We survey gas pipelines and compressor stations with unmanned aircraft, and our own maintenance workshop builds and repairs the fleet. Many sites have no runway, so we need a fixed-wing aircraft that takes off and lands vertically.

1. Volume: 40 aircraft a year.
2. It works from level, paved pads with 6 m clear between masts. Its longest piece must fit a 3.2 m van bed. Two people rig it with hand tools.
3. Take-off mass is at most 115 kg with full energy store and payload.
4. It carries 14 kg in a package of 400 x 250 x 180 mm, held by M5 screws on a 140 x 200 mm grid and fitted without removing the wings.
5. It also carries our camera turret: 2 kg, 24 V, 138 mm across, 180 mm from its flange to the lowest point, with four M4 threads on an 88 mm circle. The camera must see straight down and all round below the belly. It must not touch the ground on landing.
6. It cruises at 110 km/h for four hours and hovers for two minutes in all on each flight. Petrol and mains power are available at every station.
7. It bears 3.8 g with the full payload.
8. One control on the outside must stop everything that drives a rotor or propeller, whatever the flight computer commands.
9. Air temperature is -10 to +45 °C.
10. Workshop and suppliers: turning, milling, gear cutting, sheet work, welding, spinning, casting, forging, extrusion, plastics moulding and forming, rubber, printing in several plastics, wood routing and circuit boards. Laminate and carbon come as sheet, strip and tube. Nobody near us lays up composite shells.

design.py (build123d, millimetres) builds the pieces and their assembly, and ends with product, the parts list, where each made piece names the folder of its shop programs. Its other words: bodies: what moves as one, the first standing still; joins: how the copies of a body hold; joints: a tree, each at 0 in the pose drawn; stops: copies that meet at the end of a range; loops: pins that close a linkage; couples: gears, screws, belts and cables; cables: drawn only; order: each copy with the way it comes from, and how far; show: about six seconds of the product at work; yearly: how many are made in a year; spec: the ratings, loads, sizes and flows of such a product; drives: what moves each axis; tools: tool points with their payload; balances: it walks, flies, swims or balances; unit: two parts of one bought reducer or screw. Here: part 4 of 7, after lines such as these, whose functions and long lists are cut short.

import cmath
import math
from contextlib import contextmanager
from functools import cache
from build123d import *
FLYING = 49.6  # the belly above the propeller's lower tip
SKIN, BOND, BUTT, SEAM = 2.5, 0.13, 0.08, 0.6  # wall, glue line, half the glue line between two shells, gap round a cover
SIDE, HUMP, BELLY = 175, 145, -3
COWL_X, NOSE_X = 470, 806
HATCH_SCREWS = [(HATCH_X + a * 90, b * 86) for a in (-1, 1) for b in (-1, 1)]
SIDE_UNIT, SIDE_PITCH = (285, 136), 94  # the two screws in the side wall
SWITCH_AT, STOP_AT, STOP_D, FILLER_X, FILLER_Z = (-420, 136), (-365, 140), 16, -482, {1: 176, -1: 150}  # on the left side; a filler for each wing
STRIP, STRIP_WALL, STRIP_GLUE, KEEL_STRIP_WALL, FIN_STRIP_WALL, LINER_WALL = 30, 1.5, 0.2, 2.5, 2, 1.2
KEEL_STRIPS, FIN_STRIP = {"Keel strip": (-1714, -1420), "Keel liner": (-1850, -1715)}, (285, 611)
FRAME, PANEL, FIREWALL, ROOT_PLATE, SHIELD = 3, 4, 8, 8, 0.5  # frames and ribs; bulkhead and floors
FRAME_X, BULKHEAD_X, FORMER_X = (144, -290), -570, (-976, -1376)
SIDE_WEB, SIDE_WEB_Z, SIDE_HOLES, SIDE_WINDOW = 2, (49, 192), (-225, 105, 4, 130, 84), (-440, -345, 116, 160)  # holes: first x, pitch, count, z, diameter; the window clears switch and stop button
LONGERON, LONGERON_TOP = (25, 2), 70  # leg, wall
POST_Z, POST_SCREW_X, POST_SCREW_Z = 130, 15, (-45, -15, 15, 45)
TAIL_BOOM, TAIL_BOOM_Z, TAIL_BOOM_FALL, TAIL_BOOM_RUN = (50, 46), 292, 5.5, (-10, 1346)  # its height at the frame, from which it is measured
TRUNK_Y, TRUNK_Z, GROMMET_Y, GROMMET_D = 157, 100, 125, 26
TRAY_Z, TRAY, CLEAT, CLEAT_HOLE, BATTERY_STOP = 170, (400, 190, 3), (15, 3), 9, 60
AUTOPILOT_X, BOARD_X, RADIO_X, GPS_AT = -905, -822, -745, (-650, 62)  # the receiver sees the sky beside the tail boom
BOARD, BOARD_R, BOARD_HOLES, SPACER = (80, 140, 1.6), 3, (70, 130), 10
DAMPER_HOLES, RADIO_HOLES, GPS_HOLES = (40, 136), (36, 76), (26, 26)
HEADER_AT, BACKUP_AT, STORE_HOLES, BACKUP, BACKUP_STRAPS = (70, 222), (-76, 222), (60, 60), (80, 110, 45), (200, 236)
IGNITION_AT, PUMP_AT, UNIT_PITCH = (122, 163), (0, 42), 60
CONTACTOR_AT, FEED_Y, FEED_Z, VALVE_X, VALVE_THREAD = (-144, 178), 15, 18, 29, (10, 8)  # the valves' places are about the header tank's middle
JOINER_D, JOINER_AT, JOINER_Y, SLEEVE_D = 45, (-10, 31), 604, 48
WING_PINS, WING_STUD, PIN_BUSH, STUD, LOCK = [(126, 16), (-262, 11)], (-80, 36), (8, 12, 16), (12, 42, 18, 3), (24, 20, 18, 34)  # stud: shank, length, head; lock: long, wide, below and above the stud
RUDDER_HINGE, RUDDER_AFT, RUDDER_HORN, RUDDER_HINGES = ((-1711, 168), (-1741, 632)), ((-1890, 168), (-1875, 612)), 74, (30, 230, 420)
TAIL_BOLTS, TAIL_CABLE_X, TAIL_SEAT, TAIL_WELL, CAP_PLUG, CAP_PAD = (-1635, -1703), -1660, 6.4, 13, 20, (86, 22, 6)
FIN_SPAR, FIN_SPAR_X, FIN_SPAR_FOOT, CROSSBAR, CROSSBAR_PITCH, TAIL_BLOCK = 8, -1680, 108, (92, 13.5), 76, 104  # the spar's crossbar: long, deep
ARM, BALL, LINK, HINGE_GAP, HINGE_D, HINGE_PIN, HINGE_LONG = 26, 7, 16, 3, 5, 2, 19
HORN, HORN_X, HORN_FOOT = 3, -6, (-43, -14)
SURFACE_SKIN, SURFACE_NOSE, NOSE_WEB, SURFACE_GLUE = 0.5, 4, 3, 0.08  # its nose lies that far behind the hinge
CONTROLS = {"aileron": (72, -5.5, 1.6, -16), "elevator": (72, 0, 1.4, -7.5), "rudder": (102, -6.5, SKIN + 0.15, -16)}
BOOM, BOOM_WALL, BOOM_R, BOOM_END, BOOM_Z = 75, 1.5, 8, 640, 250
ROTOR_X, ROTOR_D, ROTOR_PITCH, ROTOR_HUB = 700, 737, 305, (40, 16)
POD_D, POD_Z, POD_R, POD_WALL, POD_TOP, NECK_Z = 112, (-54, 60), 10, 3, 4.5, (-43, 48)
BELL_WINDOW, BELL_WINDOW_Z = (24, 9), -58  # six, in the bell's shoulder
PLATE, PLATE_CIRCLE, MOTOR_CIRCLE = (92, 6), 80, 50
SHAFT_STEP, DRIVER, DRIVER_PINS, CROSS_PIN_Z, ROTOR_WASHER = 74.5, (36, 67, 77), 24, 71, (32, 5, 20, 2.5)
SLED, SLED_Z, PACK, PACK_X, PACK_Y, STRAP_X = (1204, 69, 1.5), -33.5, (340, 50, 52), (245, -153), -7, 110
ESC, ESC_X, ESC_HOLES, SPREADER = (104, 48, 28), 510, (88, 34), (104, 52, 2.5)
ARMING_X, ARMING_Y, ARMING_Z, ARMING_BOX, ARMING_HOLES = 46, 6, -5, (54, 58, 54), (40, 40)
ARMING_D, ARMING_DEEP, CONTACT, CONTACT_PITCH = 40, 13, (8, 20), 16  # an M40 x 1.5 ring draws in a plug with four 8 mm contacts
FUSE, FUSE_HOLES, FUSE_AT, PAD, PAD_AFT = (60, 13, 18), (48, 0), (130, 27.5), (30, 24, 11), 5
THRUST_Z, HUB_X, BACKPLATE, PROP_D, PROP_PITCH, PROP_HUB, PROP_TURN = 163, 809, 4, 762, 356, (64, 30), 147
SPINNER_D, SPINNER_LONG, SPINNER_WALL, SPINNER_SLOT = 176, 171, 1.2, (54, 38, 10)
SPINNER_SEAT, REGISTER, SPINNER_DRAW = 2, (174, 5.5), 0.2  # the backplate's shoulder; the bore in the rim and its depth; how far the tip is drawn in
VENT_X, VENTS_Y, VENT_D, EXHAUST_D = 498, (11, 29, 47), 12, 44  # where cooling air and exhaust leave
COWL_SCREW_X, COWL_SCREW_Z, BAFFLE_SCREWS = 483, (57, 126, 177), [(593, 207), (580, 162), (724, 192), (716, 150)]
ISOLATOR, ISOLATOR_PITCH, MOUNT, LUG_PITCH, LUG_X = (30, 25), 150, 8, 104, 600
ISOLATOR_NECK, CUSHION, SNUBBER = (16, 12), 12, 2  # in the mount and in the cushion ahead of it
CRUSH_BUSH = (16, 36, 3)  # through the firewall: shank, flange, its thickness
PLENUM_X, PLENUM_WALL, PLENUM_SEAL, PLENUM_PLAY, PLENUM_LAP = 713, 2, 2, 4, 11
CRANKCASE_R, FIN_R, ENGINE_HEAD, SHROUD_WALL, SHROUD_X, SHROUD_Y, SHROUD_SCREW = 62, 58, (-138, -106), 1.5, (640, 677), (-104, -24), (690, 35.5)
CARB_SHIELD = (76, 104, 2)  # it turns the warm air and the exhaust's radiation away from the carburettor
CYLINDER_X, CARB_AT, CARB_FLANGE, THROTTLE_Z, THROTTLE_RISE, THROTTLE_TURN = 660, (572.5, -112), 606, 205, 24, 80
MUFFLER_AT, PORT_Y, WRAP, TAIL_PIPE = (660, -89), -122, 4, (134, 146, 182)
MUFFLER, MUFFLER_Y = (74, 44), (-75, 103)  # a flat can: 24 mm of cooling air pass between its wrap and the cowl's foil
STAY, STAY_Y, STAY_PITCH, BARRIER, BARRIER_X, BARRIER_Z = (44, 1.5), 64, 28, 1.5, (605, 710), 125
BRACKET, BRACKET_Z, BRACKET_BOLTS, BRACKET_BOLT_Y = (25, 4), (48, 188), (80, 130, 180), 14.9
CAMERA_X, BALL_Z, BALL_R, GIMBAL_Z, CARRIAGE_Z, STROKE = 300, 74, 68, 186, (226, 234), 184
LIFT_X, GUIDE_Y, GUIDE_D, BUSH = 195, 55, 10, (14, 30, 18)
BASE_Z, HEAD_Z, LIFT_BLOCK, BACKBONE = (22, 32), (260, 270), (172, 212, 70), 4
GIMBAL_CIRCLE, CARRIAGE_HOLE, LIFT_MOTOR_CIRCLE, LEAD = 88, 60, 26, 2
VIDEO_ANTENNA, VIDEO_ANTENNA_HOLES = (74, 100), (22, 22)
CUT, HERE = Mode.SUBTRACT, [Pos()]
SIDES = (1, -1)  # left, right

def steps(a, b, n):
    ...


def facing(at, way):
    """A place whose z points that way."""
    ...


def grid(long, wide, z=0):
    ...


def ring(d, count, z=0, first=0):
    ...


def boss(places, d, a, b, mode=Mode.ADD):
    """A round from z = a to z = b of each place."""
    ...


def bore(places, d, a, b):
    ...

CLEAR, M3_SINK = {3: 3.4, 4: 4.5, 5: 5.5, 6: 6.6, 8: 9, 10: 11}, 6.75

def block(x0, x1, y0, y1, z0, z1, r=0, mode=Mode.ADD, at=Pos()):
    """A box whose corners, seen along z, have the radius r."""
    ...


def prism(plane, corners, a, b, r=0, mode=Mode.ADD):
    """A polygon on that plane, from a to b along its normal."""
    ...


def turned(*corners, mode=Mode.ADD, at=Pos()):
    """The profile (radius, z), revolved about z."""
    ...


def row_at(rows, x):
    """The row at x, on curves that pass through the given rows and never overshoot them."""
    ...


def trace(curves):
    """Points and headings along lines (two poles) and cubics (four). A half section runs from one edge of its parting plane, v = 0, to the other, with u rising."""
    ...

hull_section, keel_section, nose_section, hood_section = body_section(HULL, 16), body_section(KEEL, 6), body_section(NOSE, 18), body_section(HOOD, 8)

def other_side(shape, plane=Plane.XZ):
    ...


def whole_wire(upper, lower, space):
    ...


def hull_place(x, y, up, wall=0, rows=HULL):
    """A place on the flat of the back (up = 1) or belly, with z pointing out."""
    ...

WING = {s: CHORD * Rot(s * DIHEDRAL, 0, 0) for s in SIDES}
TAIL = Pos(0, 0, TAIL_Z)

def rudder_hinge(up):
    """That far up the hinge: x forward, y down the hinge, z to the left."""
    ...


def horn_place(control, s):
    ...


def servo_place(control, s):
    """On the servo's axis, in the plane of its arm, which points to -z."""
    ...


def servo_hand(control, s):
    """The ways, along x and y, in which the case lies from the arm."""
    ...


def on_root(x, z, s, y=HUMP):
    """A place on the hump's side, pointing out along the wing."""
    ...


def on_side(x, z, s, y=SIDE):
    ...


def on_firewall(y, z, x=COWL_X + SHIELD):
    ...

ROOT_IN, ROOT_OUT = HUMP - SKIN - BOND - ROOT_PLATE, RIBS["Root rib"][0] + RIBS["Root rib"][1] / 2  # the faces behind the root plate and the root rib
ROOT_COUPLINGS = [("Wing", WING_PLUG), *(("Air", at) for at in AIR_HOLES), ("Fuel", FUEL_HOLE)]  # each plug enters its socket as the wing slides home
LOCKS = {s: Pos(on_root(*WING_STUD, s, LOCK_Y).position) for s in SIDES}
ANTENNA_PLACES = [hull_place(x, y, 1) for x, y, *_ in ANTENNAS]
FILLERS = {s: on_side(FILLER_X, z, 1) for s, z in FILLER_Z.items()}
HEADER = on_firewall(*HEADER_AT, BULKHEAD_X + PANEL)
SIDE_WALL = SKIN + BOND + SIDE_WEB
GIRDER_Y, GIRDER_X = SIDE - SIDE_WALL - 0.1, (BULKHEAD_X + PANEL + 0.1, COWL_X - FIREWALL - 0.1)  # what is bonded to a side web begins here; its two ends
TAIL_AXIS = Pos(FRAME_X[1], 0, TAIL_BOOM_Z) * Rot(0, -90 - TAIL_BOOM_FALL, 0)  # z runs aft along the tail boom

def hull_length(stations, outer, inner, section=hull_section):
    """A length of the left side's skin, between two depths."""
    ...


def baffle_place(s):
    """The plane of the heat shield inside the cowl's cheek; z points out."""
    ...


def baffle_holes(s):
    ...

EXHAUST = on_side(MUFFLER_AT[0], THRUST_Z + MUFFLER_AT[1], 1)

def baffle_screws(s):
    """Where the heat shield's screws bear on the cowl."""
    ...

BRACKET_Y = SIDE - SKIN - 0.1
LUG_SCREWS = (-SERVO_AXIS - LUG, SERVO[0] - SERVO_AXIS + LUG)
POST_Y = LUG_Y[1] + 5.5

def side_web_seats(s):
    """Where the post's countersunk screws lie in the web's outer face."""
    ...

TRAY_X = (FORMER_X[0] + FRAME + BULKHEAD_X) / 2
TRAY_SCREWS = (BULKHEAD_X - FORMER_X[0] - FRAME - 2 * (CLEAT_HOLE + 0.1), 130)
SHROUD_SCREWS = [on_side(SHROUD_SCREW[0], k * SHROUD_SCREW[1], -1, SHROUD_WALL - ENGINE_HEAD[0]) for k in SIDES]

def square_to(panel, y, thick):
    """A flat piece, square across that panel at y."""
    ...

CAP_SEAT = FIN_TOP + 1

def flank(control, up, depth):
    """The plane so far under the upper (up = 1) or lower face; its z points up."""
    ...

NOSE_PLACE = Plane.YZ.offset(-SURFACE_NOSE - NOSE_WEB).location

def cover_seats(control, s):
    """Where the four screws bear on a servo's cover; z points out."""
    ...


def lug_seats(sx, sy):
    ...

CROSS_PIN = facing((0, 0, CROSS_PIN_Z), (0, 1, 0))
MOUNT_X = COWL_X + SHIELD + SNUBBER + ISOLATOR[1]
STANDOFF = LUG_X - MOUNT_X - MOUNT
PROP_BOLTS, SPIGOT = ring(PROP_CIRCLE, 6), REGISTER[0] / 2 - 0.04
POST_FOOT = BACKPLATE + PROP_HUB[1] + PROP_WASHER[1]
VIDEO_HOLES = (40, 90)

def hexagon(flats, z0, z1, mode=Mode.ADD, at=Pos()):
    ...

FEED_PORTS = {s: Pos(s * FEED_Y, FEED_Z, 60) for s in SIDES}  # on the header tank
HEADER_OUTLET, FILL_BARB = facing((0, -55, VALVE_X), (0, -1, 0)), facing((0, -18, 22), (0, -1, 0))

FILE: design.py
# ================================================================ bought: electrics
# name: size, screws, their diameter, cooling grooves
UNITS = {"Motor controller": (ESC, ESC_HOLES, 3, 6), "Radio": ((48, 90, 26), RADIO_HOLES, 3, 8), "GPS receiver": ((50, 50, 16), GPS_HOLES, 3), "Header tank": ((80, 110, 60), STORE_HOLES, 4, 0, 10),
         "Backup battery": (BACKUP, None, 0), "Lift fuse": (FUSE, FUSE_HOLES, 3, 0, 2), "Regulator": ((110, 50, 22), (SIDE_PITCH, 0), 4, 6), "Transponder": ((110, 50, 22), (SIDE_PITCH, 0), 4), "Ignition": ((40, 76, 30), (0, UNIT_PITCH), 4),
         "Video unit": ((60, 110, 30), VIDEO_HOLES, 4, 9), "Video antenna": ((40, 40, 36), VIDEO_ANTENNA_HOLES, 3, 0, 12), "Arming socket": (ARMING_BOX, ARMING_HOLES, 3, 0, 2), "Lift pack": (PACK, None, 0, 0, 2),
         "Starter contactor": ((36, 48, 40), (0, 36), 4)}


@cache
def make_unit(size, holes, d, fins=0, r=4):
    """A cased unit that stands on z = 0, tapped from below."""
    long, wide, high = size
    with BuildPart() as unit:
        block(-long / 2, long / 2, -wide / 2, wide / 2, 0, high, r)
        chamfer(unit.faces().sort_by(Axis.Z)[-1].edges(), min(r / 2, 6))
        for y in steps(7 - wide / 2, wide / 2 - 7, fins - 1) if fins else ():
            block(-long / 2, long / 2, y - 1.5, y + 1.5, high - 5, high, mode=CUT)
        if holes:
            bore(grid(*holes), d, 0, 9)
    return unit.part


ARMING_MOUTH = on_side(0, ARMING_Z - SLED_Z - SLED[2], 1, ARMING_BOX[1] / 2)
ARMING_FLOOR = ARMING_Y + ARMING_BOX[1] / 2 - ARMING_DEEP - BOOM / 2  # from the boom's side
CONTACTS = grid(CONTACT_PITCH, CONTACT_PITCH)


@cache
def make_arming_socket():
    with BuildPart() as socket:
        add(make_unit(*UNITS["Arming socket"]))
        bore([ARMING_MOUTH], ARMING_D, 0, -ARMING_DEEP)
        bore(within(ARMING_MOUTH, CONTACTS), CONTACT[0] + 0.05, 0, -ARMING_DEEP - CONTACT[1] - 1)
    return socket.part


@cache
def make_arming_plug():
    """Two bridges of two contacts, one for each motor."""
    with BuildPart() as plug:
        turned((0, ARMING_FLOOR), (18.5, ARMING_FLOOR), (18.5, ARMING_FLOOR + 3), (16.5, ARMING_FLOOR + 3), (16.5, 8), (15.5, 9), (0, 9))
        boss(CONTACTS, CONTACT[0], ARMING_FLOOR - CONTACT[1], ARMING_FLOOR)
    return plug.part


@cache
def make_arming_ring():
    r = ARMING_D / 2
    with BuildPart() as lock:
        turned((16.6, ARMING_FLOOR + 3), (r - 0.8, ARMING_FLOOR + 3), (r, ARMING_FLOOR + 3.8), (r, 0.5), (r + 3, 0.5), (r + 3, 7), (r + 2, 8), (16.6, 8))
    return lock.part


PILOT_PLUGS, PILOT_NIPPLES = [Pos(14, y, 48) for y in (-40, -20)], [Pos(14, y, 48) for y in (10, 22, 34, 46)]


@cache
def make_autopilot():
    """It hangs on four dampers by its flange."""
    with BuildPart() as pilot:
        block(-27, 27, -74, 74, 0, 3, 6)
        block(-27, 27, -61, 61, 3, 40, 5)
        chamfer(pilot.faces().sort_by(Axis.Z)[-1].edges(), 2)
        block(-18, -4, -40, 10, 40, 46, 3)
        boss(PILOT_PLUGS, 7, -8, 0)
        boss(PILOT_NIPPLES, 3, -8, 0)
        bore(grid(*DAMPER_HOLES), CLEAR[3], 0, 3)
    return pilot.part


@cache
def make_pump():
    with BuildPart() as pump:
        block(-38, 38, -12, 12, 0, 12, 3)
        along = facing((0, 0, 22), (1, 0, 0))
        turned((0, -62), (3, -62), (3, -50), (11, -50), (11, -26), (16, -24), (16, 40), (12, 44), (3, 44), (3, 56), (0, 56), at=along)
        bore(grid(UNIT_PITCH, 0), 4, 0, 9)
    return pump.part


@cache
def make_limit_switch():
    with BuildPart() as switch:
        boss(HERE, 8, -BACKBONE - 3, 24)
        hexagon(13, 0, 3)
    return switch.part


# ================================================================ bought: lift motor and rotors
BEARING_Z, STACK = (POD_Z[1] - 9, -38), (-38, 26)

@cache
def make_stator():
    """It hangs from the motor plate"""
    top = POD_Z[1]
    with BuildPart() as stator:
        turned((12, STACK[0]), (37, STACK[0]), (37, STACK[1]), (18, STACK[1]), (18, top - 20), (30, top - 16), (30, top), (12, top))
        for at in ring(62, 12):
            block(-7, 8, -2, 2, *STACK, mode=CUT, at=at)
        for z in BEARING_Z:
            bore(HERE, 28, z, z + 8 + (z > 0))
        bore(ring(MOTOR_CIRCLE, 4, first=45), 5, top, top - 11)
    return stator.part


SHAFT_TOP = DRIVER[2] + ROTOR_HUB[1] + ROTOR_WASHER[1] + 10


@cache
def make_bell():
    with BuildPart() as bell:
        turned((0, -70), (32, -70), (36, -67), (38, -58), (43, -50), (43, 30), (37.5, 30), (37.5, -48), (33, -57), (31, -64), (8.5, -64), (8.5, STACK[0]), (5.99, STACK[0]), (5.99, SHAFT_STEP), (5, SHAFT_STEP), (5, SHAFT_TOP), (0, SHAFT_TOP))
        bore(ring(42, 6), 13, -70, -63)
        with BuildSketch(*[Plane(at * Plane.YZ.location) for at in ring(56, 6, BELL_WINDOW_Z, 30)]):
            SlotOverall(*BELL_WINDOW)
        extrude(amount=20, mode=CUT)
        bore([CROSS_PIN], 4.03, -7, 7)
    return bell.part


def blade(radius, pitch, hand, plan):
    """One blade along +x of a propeller that pulls toward +z and turns about it by that hand. plan: part of the radius, chord, thickness."""
    def section(part, chord, thick):
        angle = min(math.degrees(math.atan2(pitch, 2 * math.pi * part * radius)), 30 if part > 0.1 else 10)
        at = Pos(part * radius, 0, 0) * Rot(hand * angle, 0, 0)
        space = lambda p: (at * Pos(0, hand * p.real, p.imag)).position
        nose, tail = 0.45 * chord, -0.55 * chord
        side = lambda high: trace([([(tail, 0), (tail * 0.6, high * 0.5), (-0.1 * chord, high), (0.12 * chord, high)], 3), ([(0.12 * chord, high), (0.3 * chord, high), (nose, high * 0.6), (nose, 0)], 4)])
        return whole_wire(side(thick * 0.65), side(thick * 0.35), space)
    rows = [row_at(plan, part) for part in (plan[0][0], 0.1, 0.16, 0.23, 0.32, 0.44, 0.57, 0.7, 0.82, 0.91, 0.97, 1)]
    return Solid.make_loft([section(*row) for row in rows])


@cache
def make_rotor(hand):
    d, high = ROTOR_HUB
    one = blade(ROTOR_D / 2, ROTOR_PITCH, hand, [(0.03, 24, 10), (0.12, 32, 9), (0.28, 68, 8), (0.5, 64, 6), (0.8, 46, 3.8), (0.95, 28, 2), (1, 12, 1.2)]).moved(Pos(0, 0, high / 2))
    with BuildPart() as rotor:
        boss(HERE, d, 0, high)
        add([one, one.moved(Rot(0, 0, 180))])
        bore(HERE, 10.05, 0, high)
        bore(grid(DRIVER_PINS, 0), 3.1, 0, 8)
    return rotor.part


@cache
def make_propeller():
    d, high = PROP_HUB
    one = blade(PROP_D / 2, PROP_PITCH, 1, [(0.05, 36, 20), (0.16, 38, 16), (0.25, 42, 13), (0.5, 46, 8), (0.8, 34, 4.2), (0.95, 22, 2.2), (1, 11, 1.2)]).moved(Pos(0, 0, high / 2 + 1))
    with BuildPart() as propeller:
        boss(HERE, d, 0, high)
        add([one, one.moved(Rot(0, 0, 180))])
        bore(HERE, 10.05, 0, high)
        bore(PROP_BOLTS, 5.2, 0, high)
    return propeller.part


# ================================================================ bought: engine, about the thrust line
CRANK = Plane.YZ.location
CYLINDER = facing((CYLINDER_X, 0, 0), (0, -1, 0))
CARB_SCREWS = [facing((CARB_FLANGE - 5, CARB_AT[1] + k * 24, 0), (-1, 0, 0)) for k in SIDES]
PORT_SCREWS = [facing((CYLINDER_X + k * 22, PORT_Y, -47), (0, 0, -1)) for k in SIDES]
STAY_SCREWS = [facing((CYLINDER_X + k * STAY_PITCH / 2, STAY_Y + STAY[1], 0), (0, 1, 0)) for k in SIDES]
ENGINE_LUGS = [facing((LUG_X, p.position.X, p.position.Y), (-1, 0, 0)) for p in grid(LUG_PITCH, LUG_PITCH)]


@cache
def make_engine():
    with BuildPart() as engine:
        for y in range(44, 104, 6):
            boss([CYLINDER], 2 * FIN_R, y, y + 1.5)
        block(LUG_X, LUG_X + 10, -110, 0, -FIN_R, FIN_R, mode=CUT)
        for y in range(ENGINE_HEAD[0] + 4, ENGINE_HEAD[1], 6):  # the head's fins, clear of plug and exhaust
            prism(Plane.XZ, [(CYLINDER_X + x, z) for x, z in ((31, 1 - FIN_R), (50, 1 - FIN_R), (50, FIN_R - 1), (12, FIN_R - 1), (12, 0), (31, 0))], -y, -y - 1.5)
        turned((0, 564), (44, 564), (44, 596), (20, 596), (20, LUG_X + 2), (58, LUG_X + 2), (CRANKCASE_R, LUG_X + 8), (CRANKCASE_R, 712), (56, 724), (34, 756), (30, 786), (0, 786), at=CRANK)
        for turn in (45, -45):
            block(-84, 84, -11, 11, LUG_X, LUG_X + 20, 10.5, at=CRANK * Rot(0, 0, turn))
        boss([CYLINDER], 76, 0, 108)
        block(CYLINDER_X - 42, CYLINDER_X + 42, *ENGINE_HEAD, -42, 42, 6)
        block(CYLINDER_X - 30, CYLINDER_X + 26, -30, 30, 138, 149, 10, at=Plane.XZ.location)
        block(CARB_FLANGE + CARB_SHIELD[2], CYLINDER_X - 36, CARB_AT[1] - 30, CARB_AT[1] + 30, -16, 16, 3)
        turned((0, 42), (9, 42), (9, 50), (6, 50), (7, 68), (0, 68), at=Pos(CYLINDER_X, PORT_Y, 0))
        block(CYLINDER_X - STAY[0] / 2, CYLINDER_X + STAY[0] / 2, 50, STAY_Y, -10, 10)
        bore([CRANK], 25.05, 560, 790)
        bore(STAY_SCREWS, 5, 0, -15)
        bore([facing((CARB_FLANGE, CARB_AT[1], 0), (-1, 0, 0))], 24, 0, -25)
        bore([Pos(CYLINDER_X, PORT_Y, -42)], 19, 0, 20)
        bore(ENGINE_LUGS, 6, 0, -19)
        bore(SHROUD_SCREWS, 4, 0, -12)
        bore(CARB_SCREWS + PORT_SCREWS, 5, -5, -17)
    return engine.part


@cache
def make_crankshaft():
    """With the starter-generator's bell behind and the propeller's hub in front; z is the thrust line."""
    stud = HUB_X + POST_FOOT + 12
    with BuildPart() as crank:
        turned((0, 554), (48, 554), (51, 557), (51, 597), (44.6, 597), (44.6, 560), (16, 560), (16, 563.8), (12.5, 563.8), (12.5, 786.2), (20, 786.2), (20, 792), (30, 795), (30, HUB_X), (5, HUB_X), (5, stud), (0, stud))
        bore(PROP_BOLTS, 5, HUB_X, HUB_X - 13)
    return crank.part


CARB = Pos(*CARB_AT, 0)


@cache
def make_carburettor():
    along = facing((0, CARB_AT[1], 0), (1, 0, 0))
    with BuildPart() as carb:
        turned((0, 528), (18, 528), (18, 552), (16, 552), (16, CARB_FLANGE), (0, CARB_FLANGE), at=along)
        block(CARB_FLANGE - 5, CARB_FLANGE, CARB_AT[1] - 30, CARB_AT[1] + 30, -16, 16)
        boss([CARB], 14, 0, THROTTLE_Z - THRUST_Z - 12)
        boss([CARB], 34, -14, -42)
        bore([along], 24, 530, CARB_FLANGE)
        bore([CARB], 6.05, -15, 50)
        bore(CARB_SCREWS, CLEAR[5], 0, -5)
    return carb.part


@cache
def make_butterfly():
    """About its shaft, with the lever toward -y."""
    top = THROTTLE_Z - THRUST_Z
    with BuildPart() as valve:
        boss(HERE, 6, -14.9, top)
        boss([Rot(0, 0, -35) * Plane.YZ.location], 23.6, -0.5, 0.5)
        with BuildSketch(Plane.XY.offset(top)):
            with Locations((0, -ARM / 2)):
                SlotCenterToCenter(ARM, 9, rotation=90)
        extrude(amount=2, both=True)
        bore([Pos(0, -ARM, top)], 3.1, -2, 2)
    return valve.part


CAN = facing((MUFFLER_AT[0], 0, MUFFLER_AT[1]), (0, 1, 0))


@cache
def exhaust_body(more=0):
    """Header pipe and can, fatter by so much."""
    x, z = MUFFLER_AT
    with BuildPart() as body:
        with BuildSketch(Plane.XZ.offset(more - MUFFLER_Y[0])):
            with Locations(MUFFLER_AT):
                SlotOverall(MUFFLER[0] + 2 * more, MUFFLER[1] + 2 * more)
        extrude(amount=MUFFLER_Y[0] - MUFFLER_Y[1] - 2 * more)
        chamfer(body.faces().filter_by(Axis.Y).edges(), 6)
        with BuildLine():
            FilletPolyline((x, PORT_Y, -42), (x, PORT_Y, z), (x, -74, z), radius=28)
        with BuildSketch(Plane.XY.offset(-42)):
            with Locations((x, PORT_Y)):
                Circle(11 + more)
        sweep()
    return body.part


@cache
def make_exhaust_wrap():
    with BuildPart() as wrap:
        add(exhaust_body(WRAP))
        add(exhaust_body(0.05), mode=CUT)
        block(CYLINDER_X - 30, CYLINDER_X + 30, PORT_Y - 20, PORT_Y + 20, -48, -40, mode=CUT)
        bore([CAN], 20.2, 100, 120)
        block(CYLINDER_X - STAY[0] / 2 - 1, CYLINDER_X + STAY[0] / 2 + 1, STAY_Y - 1, STAY_Y + STAY[1] + 1, MUFFLER_AT[1] + 15, 0, mode=CUT)
    return wrap.part


@cache
def make_muffler():
    """It hangs on the exhaust port and, by a welded stay that gives as the can grows, on the crankcase."""
    with BuildPart() as muffler:
        add(exhaust_body())
        boss([CAN], 20, 100, TAIL_PIPE[1])
        bore([CAN], 17, 60, TAIL_PIPE[1])
        block(CYLINDER_X - 29, CYLINDER_X + 29, PORT_Y - 14, PORT_Y + 14, -47, -42, 6)
        bore(PORT_SCREWS, CLEAR[5], 0, -5)
        block(CYLINDER_X - STAY[0] / 2, CYLINDER_X + STAY[0] / 2, STAY_Y, STAY_Y + STAY[1], MUFFLER_AT[1] + 16, 10)
        bore(STAY_SCREWS, CLEAR[5], 0, -STAY[1])
    return muffler.part


@cache
def make_heat_barrier(s):
    """It lines the cowl round the exhaust, and stands into the tail pipe's hole."""
    lining = hull_length(BARRIER_X, SKIN + 0.15, SKIN + 0.15 + BARRIER, nose_section)
    with BuildPart() as barrier:
        add(lining if s > 0 else other_side(lining))
        block(COWL_X, NOSE_X, s * (STRIP / 2 + 0.3), s * 200, 0, BARRIER_Z, mode=Mode.INTERSECT)
        if s > 0:
            bore([EXHAUST], EXHAUST_D - 10, 0, -45)
    return barrier.part


@cache
def make_strip_barrier():
    """It covers the cowl's lower strip under the muffler."""
    depth = SKIN + BOND + STRIP_WALL + 0.1
    with BuildPart() as barrier:
        add(hull_length(BARRIER_X, depth, depth + BARRIER, nose_section))
        block(COWL_X, NOSE_X, -1, STRIP / 2, 0, BARRIER_Z, mode=Mode.INTERSECT)
        mirror(about=Plane.XZ)
    return barrier.part


@cache
def make_isolator():
    """Its steel sleeve runs on through mount and rebound cushion; bolt and snubbing washer keep the engine if the rubber tears."""
    (d, long), (neck, sleeve) = ISOLATOR, ISOLATOR_NECK
    with BuildPart() as mount:
        turned((4.2, 0), (d / 2, 0), (d / 2, 2), (d / 2 - 2, long / 2), (d / 2, long - 2), (d / 2, long), (neck / 2, long), (neck / 2, long + MOUNT), (sleeve / 2, long + MOUNT),
               (sleeve / 2, long + MOUNT + CUSHION), (4.2, long + MOUNT + CUSHION))
    return mount.part


# ================================================================ bought: camera and its drive
PAN_Z = GIMBAL_Z - 30
TILT = facing((0, 0, BALL_Z), (0, 1, 0))


@cache
def make_gimbal_base():
    with BuildPart() as base:
        turned((0, PAN_Z), (52, PAN_Z), (55, PAN_Z + 3), (55, GIMBAL_Z), (12, GIMBAL_Z), (12, GIMBAL_Z + 14), (0, GIMBAL_Z + 14))
        bore(HERE, 50.05, PAN_Z, PAN_Z + 14)
        bore(ring(GIMBAL_CIRCLE, 4, first=45), 4, GIMBAL_Z, GIMBAL_Z - 10)
    return base.part


GIMBAL_DROP = CARRIAGE_Z[0] - GIMBAL_Z


@cache
def make_gimbal_spacer():
    with BuildPart() as spacer:
        hexagon(8, 0, GIMBAL_DROP)
        boss(HERE, 4, -8, 0)
        bore(HERE, 4, GIMBAL_DROP - 10, GIMBAL_DROP)
    return spacer.part


@cache
def make_gimbal_yoke():
    with BuildPart() as yoke:
        with Locations((0, 0, BALL_Z)):
            Sphere(BALL_R + 1)
        turned((0, BALL_Z), (BALL_R + 1, BALL_Z), (BALL_R + 1, PAN_Z - 14), (56, PAN_Z - 0.2), (25, PAN_Z - 0.2), (25, PAN_Z + 13.8), (0, PAN_Z + 13.8))
        bore([TILT], 2 * BALL_R + 3, -48.2, 48.2)
        bore([TILT], 20.05, -56, 56)
    return yoke.part


@cache
def make_gimbal_ball():
    with BuildPart() as ball:
        with Locations((0, 0, BALL_Z)):
            Sphere(BALL_R)
        block(-70, 56, -48, 48, 0, 2 * BALL_Z, mode=Mode.INTERSECT)
        boss([TILT], 20, -55.8, 55.8)
        for y, z, d in ((-13, 6, 40), (22, 8, 22), (10, -22, 14)):
            bore([facing((56, y, BALL_Z + z), (1, 0, 0))], d, 0, -3)
    return ball.part


@cache
def make_lift_motor():
    with BuildPart() as motor:
        turned((3.03, -3), (8, -3), (8, 0), (16, 0), (16, 22), (15, 22), (15, 45), (13, 45), (13, 52), (0, 52), (0, 15), (3.03, 15))
        bore(ring(LIFT_MOTOR_CIRCLE, 4, first=45), 3, 0, 7)
    return motor.part


@cache
def make_plain_rod(d, long):
    with BuildPart() as rod:
        turned((0, 0), (d / 2 - 0.5, 0), (d / 2, 0.5), (d / 2, long - 0.5), (d / 2 - 0.5, long), (0, long))
    return rod.part


@cache
def make_coupling():
    with BuildPart() as coupling:
        turned((4, 0), (9, 0), (9, 22), (3, 22), (3, 11), (4, 11))
    return coupling.part


@cache
def make_lead_nut():
    with BuildPart() as nut:
        turned((4.03, -3.5), (11, -3.5), (11, 0), (5.1, 0), (5.1, 10), (4.03, 10))
        bore(ring(16, 2, first=90), CLEAR[3], 0, -3.5)
    return nut.part


@cache
def make_bush():
    d, long, flange = BUSH
    with BuildPart() as bush:
        turned((GUIDE_D / 2 + 0.02, -10), (d / 2, -10), (d / 2, 8), (flange / 2, 8), (flange / 2, 11), (d / 2, 11), (d / 2, long - 10), (GUIDE_D / 2 + 0.02, long - 10))
    return bush.part


# ================================================================ how it goes together
AIR = Pos(0, 0, FLYING)
X, Y, Z = Vector(1, 0, 0), Vector(0, 1, 0), Vector(0, 0, 1)
FLIP, AIRFRAME = Rot(180, 0, 0), "airframe"
HAND = {1: "Left", -1: "Right"}
PLACES, BODIES, JOINS, JOINTS, LOOPS, DRIVES, ORDER, CABLES = {}, {AIRFRAME: []}, [], [], [], [], [], []
BENCHES = [ORDER]
WASHER = {4: 0.8, 6: 1.6, 8: 1.6}


def numbers(vector):
    return [round(v, 5) for v in vector]


def spot(at):
    return numbers((AIR * at).position)


def heading(at, way=Z):
    """A direction of that place, as the aircraft sees it."""
    return (at * Pos(way)).position - at.position


def copies(name, places, body=AIRFRAME):
    there = PLACES.setdefault(name, [])
    there += [AIR * at for at in places]
    names = [f"{name}-{k + 1}" for k in range(len(there) - len(places), len(there))]
    BODIES.setdefault(body, []).extend(names)
    return names


def step(names, *path):
    """These go in together; the path leads from their place outward."""
    way = {"path": [numbers(v) for v in path]} if path[1:] else {"from": numbers(path[0].normalized()), "travel": round(path[0].length)}
    BENCHES[-1].append({"put": list(names), **way} if BENCHES[-1] or names[1:] else {"put": list(names)})


def join(names, others, how="glue"):
    JOINS.extend([a, b, how] for a in names for b in others)


def fit(name, places, *path, to=(), how="glue", body=AIRFRAME):
    names = copies(name, places, body)
    step(names, *path)
    join(names, to, how)
    return names


def drive_in(name, places, far=60, then=(), **more):
    """Screws, nuts and the like come along their own z; those that are parallel go in one step."""
    ways = {}
    for at in places:
        ways.setdefault(tuple(numbers(heading(at))), []).append(at)
    return [copy for way, row in ways.items() for copy in fit(name, row, Vector(way) * far, *then, **more)]


def with_washers(screw, d, seats, far=60, then=()):
    drive_in(f"Washer M{d}", seats, far, then)
    drive_in(screw, shifted(seats, WASHER[d]), far, then)


def tie_on(name, places, to=(), how="tied"):
    """Bands that are laid round a piece."""
    bands = copies(name, places)
    BENCHES[-1].append({"put": bands, "in_place": how})
    join(bands, to, "tie")


def shifted(places, z, turn=Pos()):
    return [at * Pos(0, 0, z) * turn for at in places]


def within(home, places):
    return [home * at for at in places]


@contextmanager
def aside(name, *path):
    """What is built on a bench of its own, and then goes in as one."""
    BENCHES.append([])
    yield
    ORDER.append({"group": name, "steps": BENCHES.pop()})
    step(["@" + name], *path)


def hinge(name, at, axis, on=AIRFRAME, **more):
    JOINTS.append({"name": name, "type": "hinge", "on": on, "moves": name, "at": spot(at), "axis": numbers(heading(at, axis)), **more})


def drive(joint, by, rated, peak, speed, **more):
    DRIVES.append({"joint": joint, "by": by, "rated": rated, "peak": peak, "speed": speed, **more})


def fit_servo(home, sx, sy, body, turn=Pos()):
    """A servo on its two posts."""
    parts = copies("Servo case", [home * Rot(180 * (sy < 0), 180 * (sx < 0), 0)]) + copies("Servo arm", [home * turn * Rot(0, 0, 180 * (sy < 0))], body)
    step(parts, heading(home) * 60)
    drive_in("Tapping screw 2.9x9.5", within(home, lug_seats(sx, sy)))
    return parts


def fit_linkage(name, home, near, far, sy):
    """The pushrod from a servo's arm to a horn. near and far are the two eyes; the balls lie toward -sy."""
    arm, rod = f"{name} servo", f"{name} pushrod"
    side, span = heading(home, Y) * -sy, far.position - near.position
    ends = [Plane(at.position + side * (2 + BALL / 2), x_dir=span * k, z_dir=side).location for at, k in ((near, 1), (far, -1))]
    with aside(rod, side * 30, heading(home) * -60 if name != "throttle" else Z * 60):
        fit(f"Pushrod {round(span.length) - LINK}", [ends[0] * facing((LINK / 2, 0, 0), (-1, 0, 0))], side, body=rod)
        for end, body in zip(ends, (arm, name)):
            step(copies("Link eye", [end], rod) + copies("Link ball", [end], body), heading(end, X) * -20)
    for end, body, plate in zip(ends, (arm, name), (4, 4 if name == "throttle" else HORN)):
        drive_in("Cap screw M3x16", shifted([end], -BALL / 2 - plate, FLIP), 20, body=body)
        drive_in("Lock nut M3", shifted([end], BALL / 2), 20, body=body)
    hinge(arm, home, Y)
    hinge(rod, ends[0], Z, arm)
    LOOPS.append({"between": [rod, name], "at": spot(ends[1]), "axis": numbers(side)})


def fit_servo_frame(control, s, skin):
    home = servo_place(control, s)
    fit(f"{HAND[s]} {control} servo frame", [PANELS[control][s] * home], heading(PANELS[control][s] * home) * 200, to=skin)


PANELS = {"aileron": WING, "elevator": {s: TAIL for s in SIDES}, "rudder": {-1: Pos()}}
THROW = {"aileron": 20, "elevator": 20, "rudder": 25}
SURFACE_CORES = {"left aileron": ("Left inner aileron core", "Left outer aileron core"), "right aileron": ("Right inner aileron core", "Right outer aileron core"), "rudder": ("Lower rudder core", "Upper rudder core"),
                 **dict.fromkeys(("left elevator", "right elevator"), ("Inner elevator core", "Outer elevator core"))}
SURFACE_SKINS = {"aileron": ("Upper aileron skin", "Lower aileron skin"), "elevator": ("Upper elevator skin", "Lower elevator skin"), "rudder": ("Left rudder skin", "Right rudder skin")}


def fit_control(control, s, surface, pins, spar):
    """A control surface with its hinges, horn, servo and pushrod."""
    name = control if control == "rudder" else f"{HAND[s].lower()} {control}"
    panel, (sx, sy) = PANELS[control][s], servo_hand(control, s)
    horn, home = panel * horn_place(control, s), panel * servo_place(control, s)
    with aside(name, heading(horn, X) * -20, X * -200):
        web, aft, over = fit(f"{control.capitalize()} nose web", [surface * NOSE_PLACE], Z, body=name), heading(surface, X) * -40, s < 0 and control != "rudder"
        inside = fit(f"{control.capitalize()} horn", [square_to(horn, -0.5 * sy, HORN)], aft, to=web, body=name)
        for core in SURFACE_CORES[name]:
            inside += fit(core, [surface * Rot(180 * (over and control == "elevator"), 0, 0)], aft, to=web + inside[:1], body=name)
        for up, skin in zip(SIDES, SURFACE_SKINS[control]):
            fit(skin, [surface * flank(control, up, SURFACE_SKIN / 2).location * Rot(180 * over, 0, 0)], heading(surface) * up * 60, to=web + inside, body=name)
        for at in pins:
            fixed, moving = copies("Fixed hinge leaf", [at]), copies("Moving hinge leaf", [at], name)
            step(fixed + moving, heading(at, X) * 30)
            join(fixed, spar)
            join(moving, web)
    with aside(f"{name} servo", heading(home) * -60):
        fit(f"{HAND[s]} {control} servo cover", [home], Z)
        servo = fit_servo(home, sx, sy, f"{name} servo")
    drive_in("Tapping screw 2.9x9.5", within(home, cover_seats(control, s)))
    hinge(name, horn, Y, range=[-THROW[control], THROW[control]])
    fit_linkage(name, home, home * Pos(0, 0, -ARM), horn * Pos(HORN_X, 0, CONTROLS[control][1] - ARM), sy)
    drive(name, servo, 3, 5, 250)


def fit_unit(name, home, wall, screw, *path):
    """A cased unit, screwed on from behind its wall."""
    fit(name, [home], *path)
    drive_in(screw, within(home, shifted(grid(*UNITS[name][1]), -wall, FLIP)), 30)


def build_firewall():
    wall = fit("Firewall", [on_firewall(0, 0, COWL_X - FIREWALL)], X)
    fit("Heat shield", [on_firewall(0, 0, COWL_X)], X * 30, to=wall)
    behind = lambda places: shifted(places, -FIREWALL - SHIELD, FLIP)
    for name, at, holes in (("Ignition", IGNITION_AT, (0, UNIT_PITCH)), ("Fuel pump", PUMP_AT, (UNIT_PITCH, 0))):
        fit(name, [on_firewall(*at)], X * 60)
        with_washers("Cap screw M4x16 with thread lock", 4, behind(within(on_firewall(*at), grid(*holes))))
    drive_in("Grommet", [on_firewall(s * GROMMET_Y, TRUNK_Z) for s in SIDES], to=wall)  # sealant closes them round the cables
    with aside("throttle servo", X * 60):
        fit("Throttle servo bracket", [THROTTLE], X)
        servo = fit_servo(THROTTLE, -1, 1, "throttle servo", IDLE_ARM)
    drive_in("Tapping screw 2.9x19", [on_firewall(CARB_AT[1] + x, THROTTLE_Z - POST_Y, COWL_X - FIREWALL) * FLIP for x in LUG_SCREWS])
    drive_in("Crush bush", behind(ISOLATORS), to=wall)
    with_washers("Cap screw M8x80", 8, shifted(behind(ISOLATORS), CRUSH_BUSH[2]), 100)
    drive_in("Snubbing washer", ISOLATORS, 90)
    drive_in("Isolator", shifted(ISOLATORS, SNUBBER), 90)
    return wall, servo


THROTTLE = Plane((COWL_X + SHIELD + THROTTLE_RISE, CARB_AT[1], THROTTLE_Z), x_dir=-Y, z_dir=X).location
IDLE_ARM, IDLE_LEVER = Rot(0, -90 - THROTTLE_TURN / 2, 0), CARB * Rot(0, 0, THROTTLE_TURN / 2)
ISOLATORS = within(on_firewall(0, THRUST_Z), grid(ISOLATOR_PITCH, ISOLATOR_PITCH))
TRAY_TOP = TRAY_Z + TRAY[2]
DAMPER = 12


def under_tray(x, far=0):
    """What hangs there faces the hatch in the belly."""
    return Pos(x, 0, TRAY_Z - far) * FLIP


def build_tray():
    fit("Avionics tray", [Pos(TRAY_X, 0, TRAY_Z)], Z)
    for name, x, holes, pillar, high, flange, screw in (("Autopilot", AUTOPILOT_X, DAMPER_HOLES, "Damper", DAMPER, 3, "Button screw M3x8 with thread lock"), ("Power board", BOARD_X, BOARD_HOLES, "Board spacer", SPACER, BOARD[2], "Button screw M3x6 with thread lock")):
        feet = within(under_tray(x), grid(*holes))
        drive_in(pillar, feet)
        drive_in("Button screw M3x8 with thread lock", shifted(feet, -TRAY[2], FLIP))
        fit(name, [under_tray(x, high)], Z * -60)
        drive_in(screw, shifted(feet, high + flange))
    for name, at in (("Radio", under_tray(RADIO_X)), ("GPS receiver", Pos(*GPS_AT, TRAY_TOP))):
        fit_unit(name, at, TRAY[2], "Button screw M3x8 with thread lock", heading(at) * 60)


def build_side(s):
    """A fuselage half with what is bonded or screwed to it alone."""
    half, inward = fit(f"{HAND[s]} fuselage half", [Pos()], Y), Y * -s * 200
    with aside(f"{HAND[s].lower()} girder", inward):
        home = square_to(Pos(), s * (SIDE - SIDE_WALL + SIDE_WEB / 2), SIDE_WEB)
        web = fit(f"{HAND[s]} side web", [home], Z, to=half)
        rail = fit(f"{HAND[s]} longeron", [Plane((0, s * GIRDER_Y, LONGERON_TOP), x_dir=X * s, z_dir=-Z).location], inward, to=web)
        fit("Firewall post", [Plane((COWL_X - FIREWALL, s * (SIDE - SIDE_WALL), POST_Z), x_dir=-X, z_dir=Z * s).location], inward, to=web + rail)
        drive_in("Countersunk screw M3x6 with thread lock", within(home, side_web_seats(s)))
    plate = fit("Root plate", [square_to(Pos(), s * (HUMP - SKIN - BOND - ROOT_PLATE / 2), ROOT_PLATE)], inward, to=half)
    for name, at in [(f"{kind} socket", at) for kind, at in ROOT_COUPLINGS] + [("Pin bush", at) for at in WING_PINS]:
        fit(name, [on_root(*at, s, ROOT_IN) * FLIP], inward, to=plate)
    fit("Wing lock", [LOCKS[s]], inward, to=plate)
    for x, y in HATCH_SCREWS:
        if y * s > 0:
            seat = Plane(hull_place(x, y, -1, SKIN + 0.1) * FLIP)
            fit("Anchor nut", [Plane(seat.origin, x_dir=Y.cross(seat.z_dir), z_dir=seat.z_dir).location], Z * 30, inward, to=half)
    fit_unit("Transponder" if s > 0 else "Regulator", Plane((SIDE_UNIT[0], s * (SIDE - SIDE_WALL), SIDE_UNIT[1]), x_dir=X, z_dir=Y * -s).location, SIDE_WALL, "Button screw M4x12 with thread lock", inward)
    if s > 0:
        fit("Master switch", [on_side(*SWITCH_AT, s)], inward)
        drive_in("Thin nut M6", [on_side(*SWITCH_AT, s)])
        drive_in("Stop button", [on_side(*STOP_AT, s)])
        drive_in("Panel nut", shifted([on_side(*STOP_AT, s)], -SKIN, FLIP))
        drive_in("Filler coupling", FILLERS.values())
        drive_in("Filler nut", shifted(FILLERS.values(), -SIDE_WALL, FLIP))
    else:
        fit_servo_frame("rudder", s, half)
        step(copies("Data antenna", ANTENNA_PLACES[:1]) + copies("Antenna whip", ANTENNA_PLACES[:1]), heading(ANTENNA_PLACES[0]) * 30)
        drive_in("Transponder antenna", ANTENNA_PLACES[1:])
        drive_in("Thin nut M6", shifted(ANTENNA_PLACES, -SKIN - 0.04, FLIP), 20, [inward])
    return half, web, rail, plate

def build_fuselage():
    left, left_web, left_rail, left_plate = build_side(1)
    out = Y * -400
    strips = [fit(name, [Pos()], out)[0] for name in ("Short belly strip", *KEEL_STRIPS, "Fin strip")]
    with aside("firewall", X * 60):
        firewall, throttle_servo = build_firewall()
    with aside("frames", out):
        back, down = fit("Back strip", [Pos()], Z), Z * -400
        frames = firewall + [copy for name, x in zip(("Front wing frame", "Rear wing frame"), FRAME_X) for copy in fit(name, [on_firewall(0, 0, x)], down)]
        with aside("avionics bay", down):
            with aside("bulkhead", out):
                bulkhead = fit("Bulkhead", [on_firewall(0, 0, BULKHEAD_X)], X)
                fit("Cleat", [Pos(BULKHEAD_X - 0.1, 0, TRAY_TOP) * Rot(0, 0, 90)], X * -30, to=bulkhead)
                stops = [Plane((BULKHEAD_X + PANEL + 0.1, BACKUP_AT[0], BACKUP_AT[1] + k * (BACKUP[1] / 2 + 0.3)), x_dir=Y * -k, z_dir=Z * k).location for k in SIDES]
                fit("Battery stop", stops, X * 30, to=bulkhead)
                fit_unit("Header tank", HEADER, PANEL, "Button screw M4x12 with thread lock", X * 60)
                drive_in("Check valve", within(HEADER, FEED_PORTS.values()))
                drive_in("Shut-off valve", [HEADER * HEADER_OUTLET])
                fit_unit("Starter contactor", on_firewall(*CONTACTOR_AT, BULKHEAD_X + PANEL), PANEL, "Button screw M4x12 with thread lock", X * 60)
                battery = fit("Backup battery", [on_firewall(*BACKUP_AT, BULKHEAD_X + PANEL)], X * 60)
                tie_on("Backup strap", [on_firewall(BACKUP_AT[0], z, BULKHEAD_X) * Rot(0, 0, 90) for z in BACKUP_STRAPS], battery)
            with aside("avionics", X * -60):
                build_tray()
            drive_in("Button screw M3x8 with thread lock", [Pos(TRAY_X + TRAY_SCREWS[0] / 2, s * TRAY_SCREWS[1] / 2, TRAY_Z) * FLIP for s in SIDES])
            with aside("front former", X * -60):
                former = fit("Front former", [on_firewall(0, 0, FORMER_X[0])], X)
                fit("Cleat", [Pos(FORMER_X[0] + FRAME + 0.1, 0, TRAY_TOP) * Rot(0, 0, -90)], X * 30, to=former)
            drive_in("Button screw M3x8 with thread lock", [Pos(TRAY_X - TRAY_SCREWS[0] / 2, s * TRAY_SCREWS[1] / 2, TRAY_Z) * FLIP for s in SIDES])
        strips += back + fit("Belly strip", [Pos()], down, to=former)
        join(back, frames[2:] + bulkhead + former)
        aft = heading(TAIL_AXIS)
        tube = fit("Tail boom", shifted([TAIL_AXIS], TAIL_BOOM_RUN[0]), aft * 1400, to=frames[2:] + bulkhead + former)
        frames += bulkhead + former + fit("Rear former", [on_firewall(0, 0, FORMER_X[1])], aft * 300, to=tube)
        spigot = fit("Tail spigot", shifted([TAIL_AXIS], TAIL_BOOM_RUN[1]), aft * 60, to=tube)
        spar = fit("Fin spar", [on_firewall(0, 0, FIN_SPAR_X - FIN_SPAR / 2)], aft * 30, to=spigot)
    post = fit("Fin post", [rudder_hinge(0) * Pos(HINGE_GAP + SKIN + 0.4, 0, 0)], out)
    cap = []
    for name, x in zip(("Fin cap", "Rear fin cap"), TAIL_BOLTS):
        with aside(name.lower(), out):
            cap += fit(name, [Pos()], Z, to=spar)
            drive_in("Insert M6", [Pos(x, 0, CAP_SEAT)], to=cap[-1:], how="press")  # inserts are knurled and set hot
    with aside("right side", out):
        right, right_web, right_rail, right_plate = build_side(-1)
    join(strips + frames + post + spar + cap, left + right)
    join(left, right)
    join(frames[:4], left_web + left_rail + right_web + right_rail)
    for s in SIDES:
        bolts = [on_firewall(s * (BRACKET_Y - BRACKET_BOLT_Y), z) for z in BRACKET_BOLTS]
        fit(f"{HAND[s]} cowl bracket", [Pos(COWL_X + SHIELD, s * BRACKET_Y, 0)], X * 40)
        drive_in("Cap screw M4x25", shifted(bolts, BRACKET[1]))
        with_washers("Lock nut M4", 4, shifted(bolts, -SHIELD - FIREWALL - BRACKET[1], FLIP), 30, [Y * -s * 40, Z * -400])
    join(frames[1:3], left_plate + right_plate)
    fit("Centre sleeve", [on_root(*JOINER_AT, 1, -HUMP)], Y * 400, to=left_plate + right_plate)
    fit("Tail skid", [Pos()], Z * -60, to=left + right)
    fit_control("rudder", -1, rudder_hinge(0), [rudder_hinge(up) for up in RUDDER_HINGES], post)
    return throttle_servo


THRUST = Pos(0, 0, THRUST_Z)
PROP = THRUST * CRANK * Rot(0, 0, PROP_TURN)


def build_engine(throttle_servo):
    with aside("engine", X * 400):
        engine = copies("Engine", [THRUST]) + copies("Crankshaft", [PROP], "propeller")
        step(engine, X * 400)
        fit("Carburettor shield", [on_firewall(CARB_AT[1], THRUST_Z, CARB_FLANGE)], Y * -100)
        step(copies("Carburettor", [THRUST]) + copies("Butterfly", [THRUST * IDLE_LEVER], "throttle"), Y * -100)
        drive_in("Cap screw M5x16 with high-temperature thread lock", within(THRUST, CARB_SCREWS), 120)
        drive_in("Engine standoff", within(THRUST, ENGINE_LUGS), 120)
        fit("Engine mount", [on_firewall(0, THRUST_Z, MOUNT_X)], X * -60)
        drive_in("Cap screw M6x120 with thread lock", within(THRUST, shifted(ENGINE_LUGS, STANDOFF + MOUNT)), 140)
    for name, z in (("Rebound cushion", 0), ("Snubbing washer", CUSHION), ("Lock nut M8", CUSHION + SNUBBER)):
        drive_in(name, shifted(ISOLATORS, SNUBBER + ISOLATOR[1] + MOUNT + z), 400)
    with aside("exhaust", Z * -200):
        fit("Muffler", [THRUST], Z)
        tie_on("Exhaust wrap", [THRUST], how="wound")
    drive_in("Cap screw M5x16 with high-temperature thread lock", within(THRUST, PORT_SCREWS), 200)
    drive_in("Cap screw M5x12 with high-temperature thread lock", within(THRUST, STAY_SCREWS), 150)
    fit("Cooling shroud", [THRUST], X * 200)
    drive_in("Button screw M4x10 with high-temperature thread lock", within(THRUST, SHROUD_SCREWS))
    lever = Pos(0, 0, THROTTLE_Z) * IDLE_LEVER
    hinge("throttle", lever, -Z, range=[0, THROTTLE_TURN])
    fit_linkage("throttle", THROTTLE, THROTTLE * IDLE_ARM * Pos(0, 0, -ARM), lever * Pos(0, -ARM, 0), 1)
    drive("throttle", throttle_servo, 3, 5, 300)
    with aside("cowl", X * 450):
        halves = []
        for s in SIDES:
            with aside(f"{HAND[s].lower()} cowl half", Y * s * 200):
                halves.append(fit(f"{HAND[s]} cowl half", [Pos()], Y))
                fit(f"{HAND[s]} heat barrier", [Pos()], Y * -s * 200, to=halves[-1])
                fit(f"{HAND[s]} baffle frame", [Pos()], Y * -s * 200, to=halves[-1])
                with aside(f"{HAND[s].lower()} baffle", Y * -s * 200):
                    baffle = fit(f"{HAND[s]} baffle", [baffle_place(s)], Y)
                    drive_in("Clinch nut M3", within(baffle_place(s), shifted(baffle_holes(s), -1, FLIP)), to=baffle, how="press")
                drive_in("Button screw M3x12 with nylon patch", baffle_screws(s))
            if s > 0:
                with aside("plenum wall", Y * -400):
                    wall = fit("Plenum wall", [on_firewall(0, 0, PLENUM_X)], X)
                    fit("Plenum seal", [on_firewall(0, 0, PLENUM_X - PLENUM_SEAL)], X * -30, to=wall)
                    strips = fit("Upper cowl strip", [Pos()], Z * 30, to=wall) + fit("Lower cowl strip", [Pos()], Z * -30)
                    fit("Strip heat barrier", [Pos()], Y * -200, to=strips[1:])
        join(*halves)
        join(strips + wall, halves[0] + halves[1])
    drive_in("Button screw M4x8 with nylon patch", [on_side(COWL_SCREW_X, z, s) for s in SIDES for z in COWL_SCREW_Z])
    drive_in("Tail pipe", shifted([THRUST * CAN], TAIL_PIPE[0]))
    hub, turning = PROP * Pos(0, 0, HUB_X), {"body": "propeller"}
    for name, z in (("Spinner backplate", 0), ("Propeller", BACKPLATE), ("Propeller washer", BACKPLATE + PROP_HUB[1])):
        drive_in(name, shifted([hub], z), 100, **turning)
    drive_in("Cap screw M5x50 with thread lock", within(hub, shifted(PROP_BOLTS, POST_FOOT)), 80, **turning)
    drive_in("Spinner post", shifted([hub], POST_FOOT), **turning)
    fit("Spinner", shifted([hub], SPINNER_SEAT + SPINNER_LONG, FLIP), X * 220, **turning)
    drive_in("Button screw M5x10 with thread lock", shifted([hub], SPINNER_SEAT + SPINNER_LONG), **turning)
    hinge("propeller", hub, Z)
    drive("propeller", engine, 10, 12, 42000)  # the propeller takes 10 N m at 6,000 rpm standing, and 7.5 kW at 7,000 rpm and 38 m/s
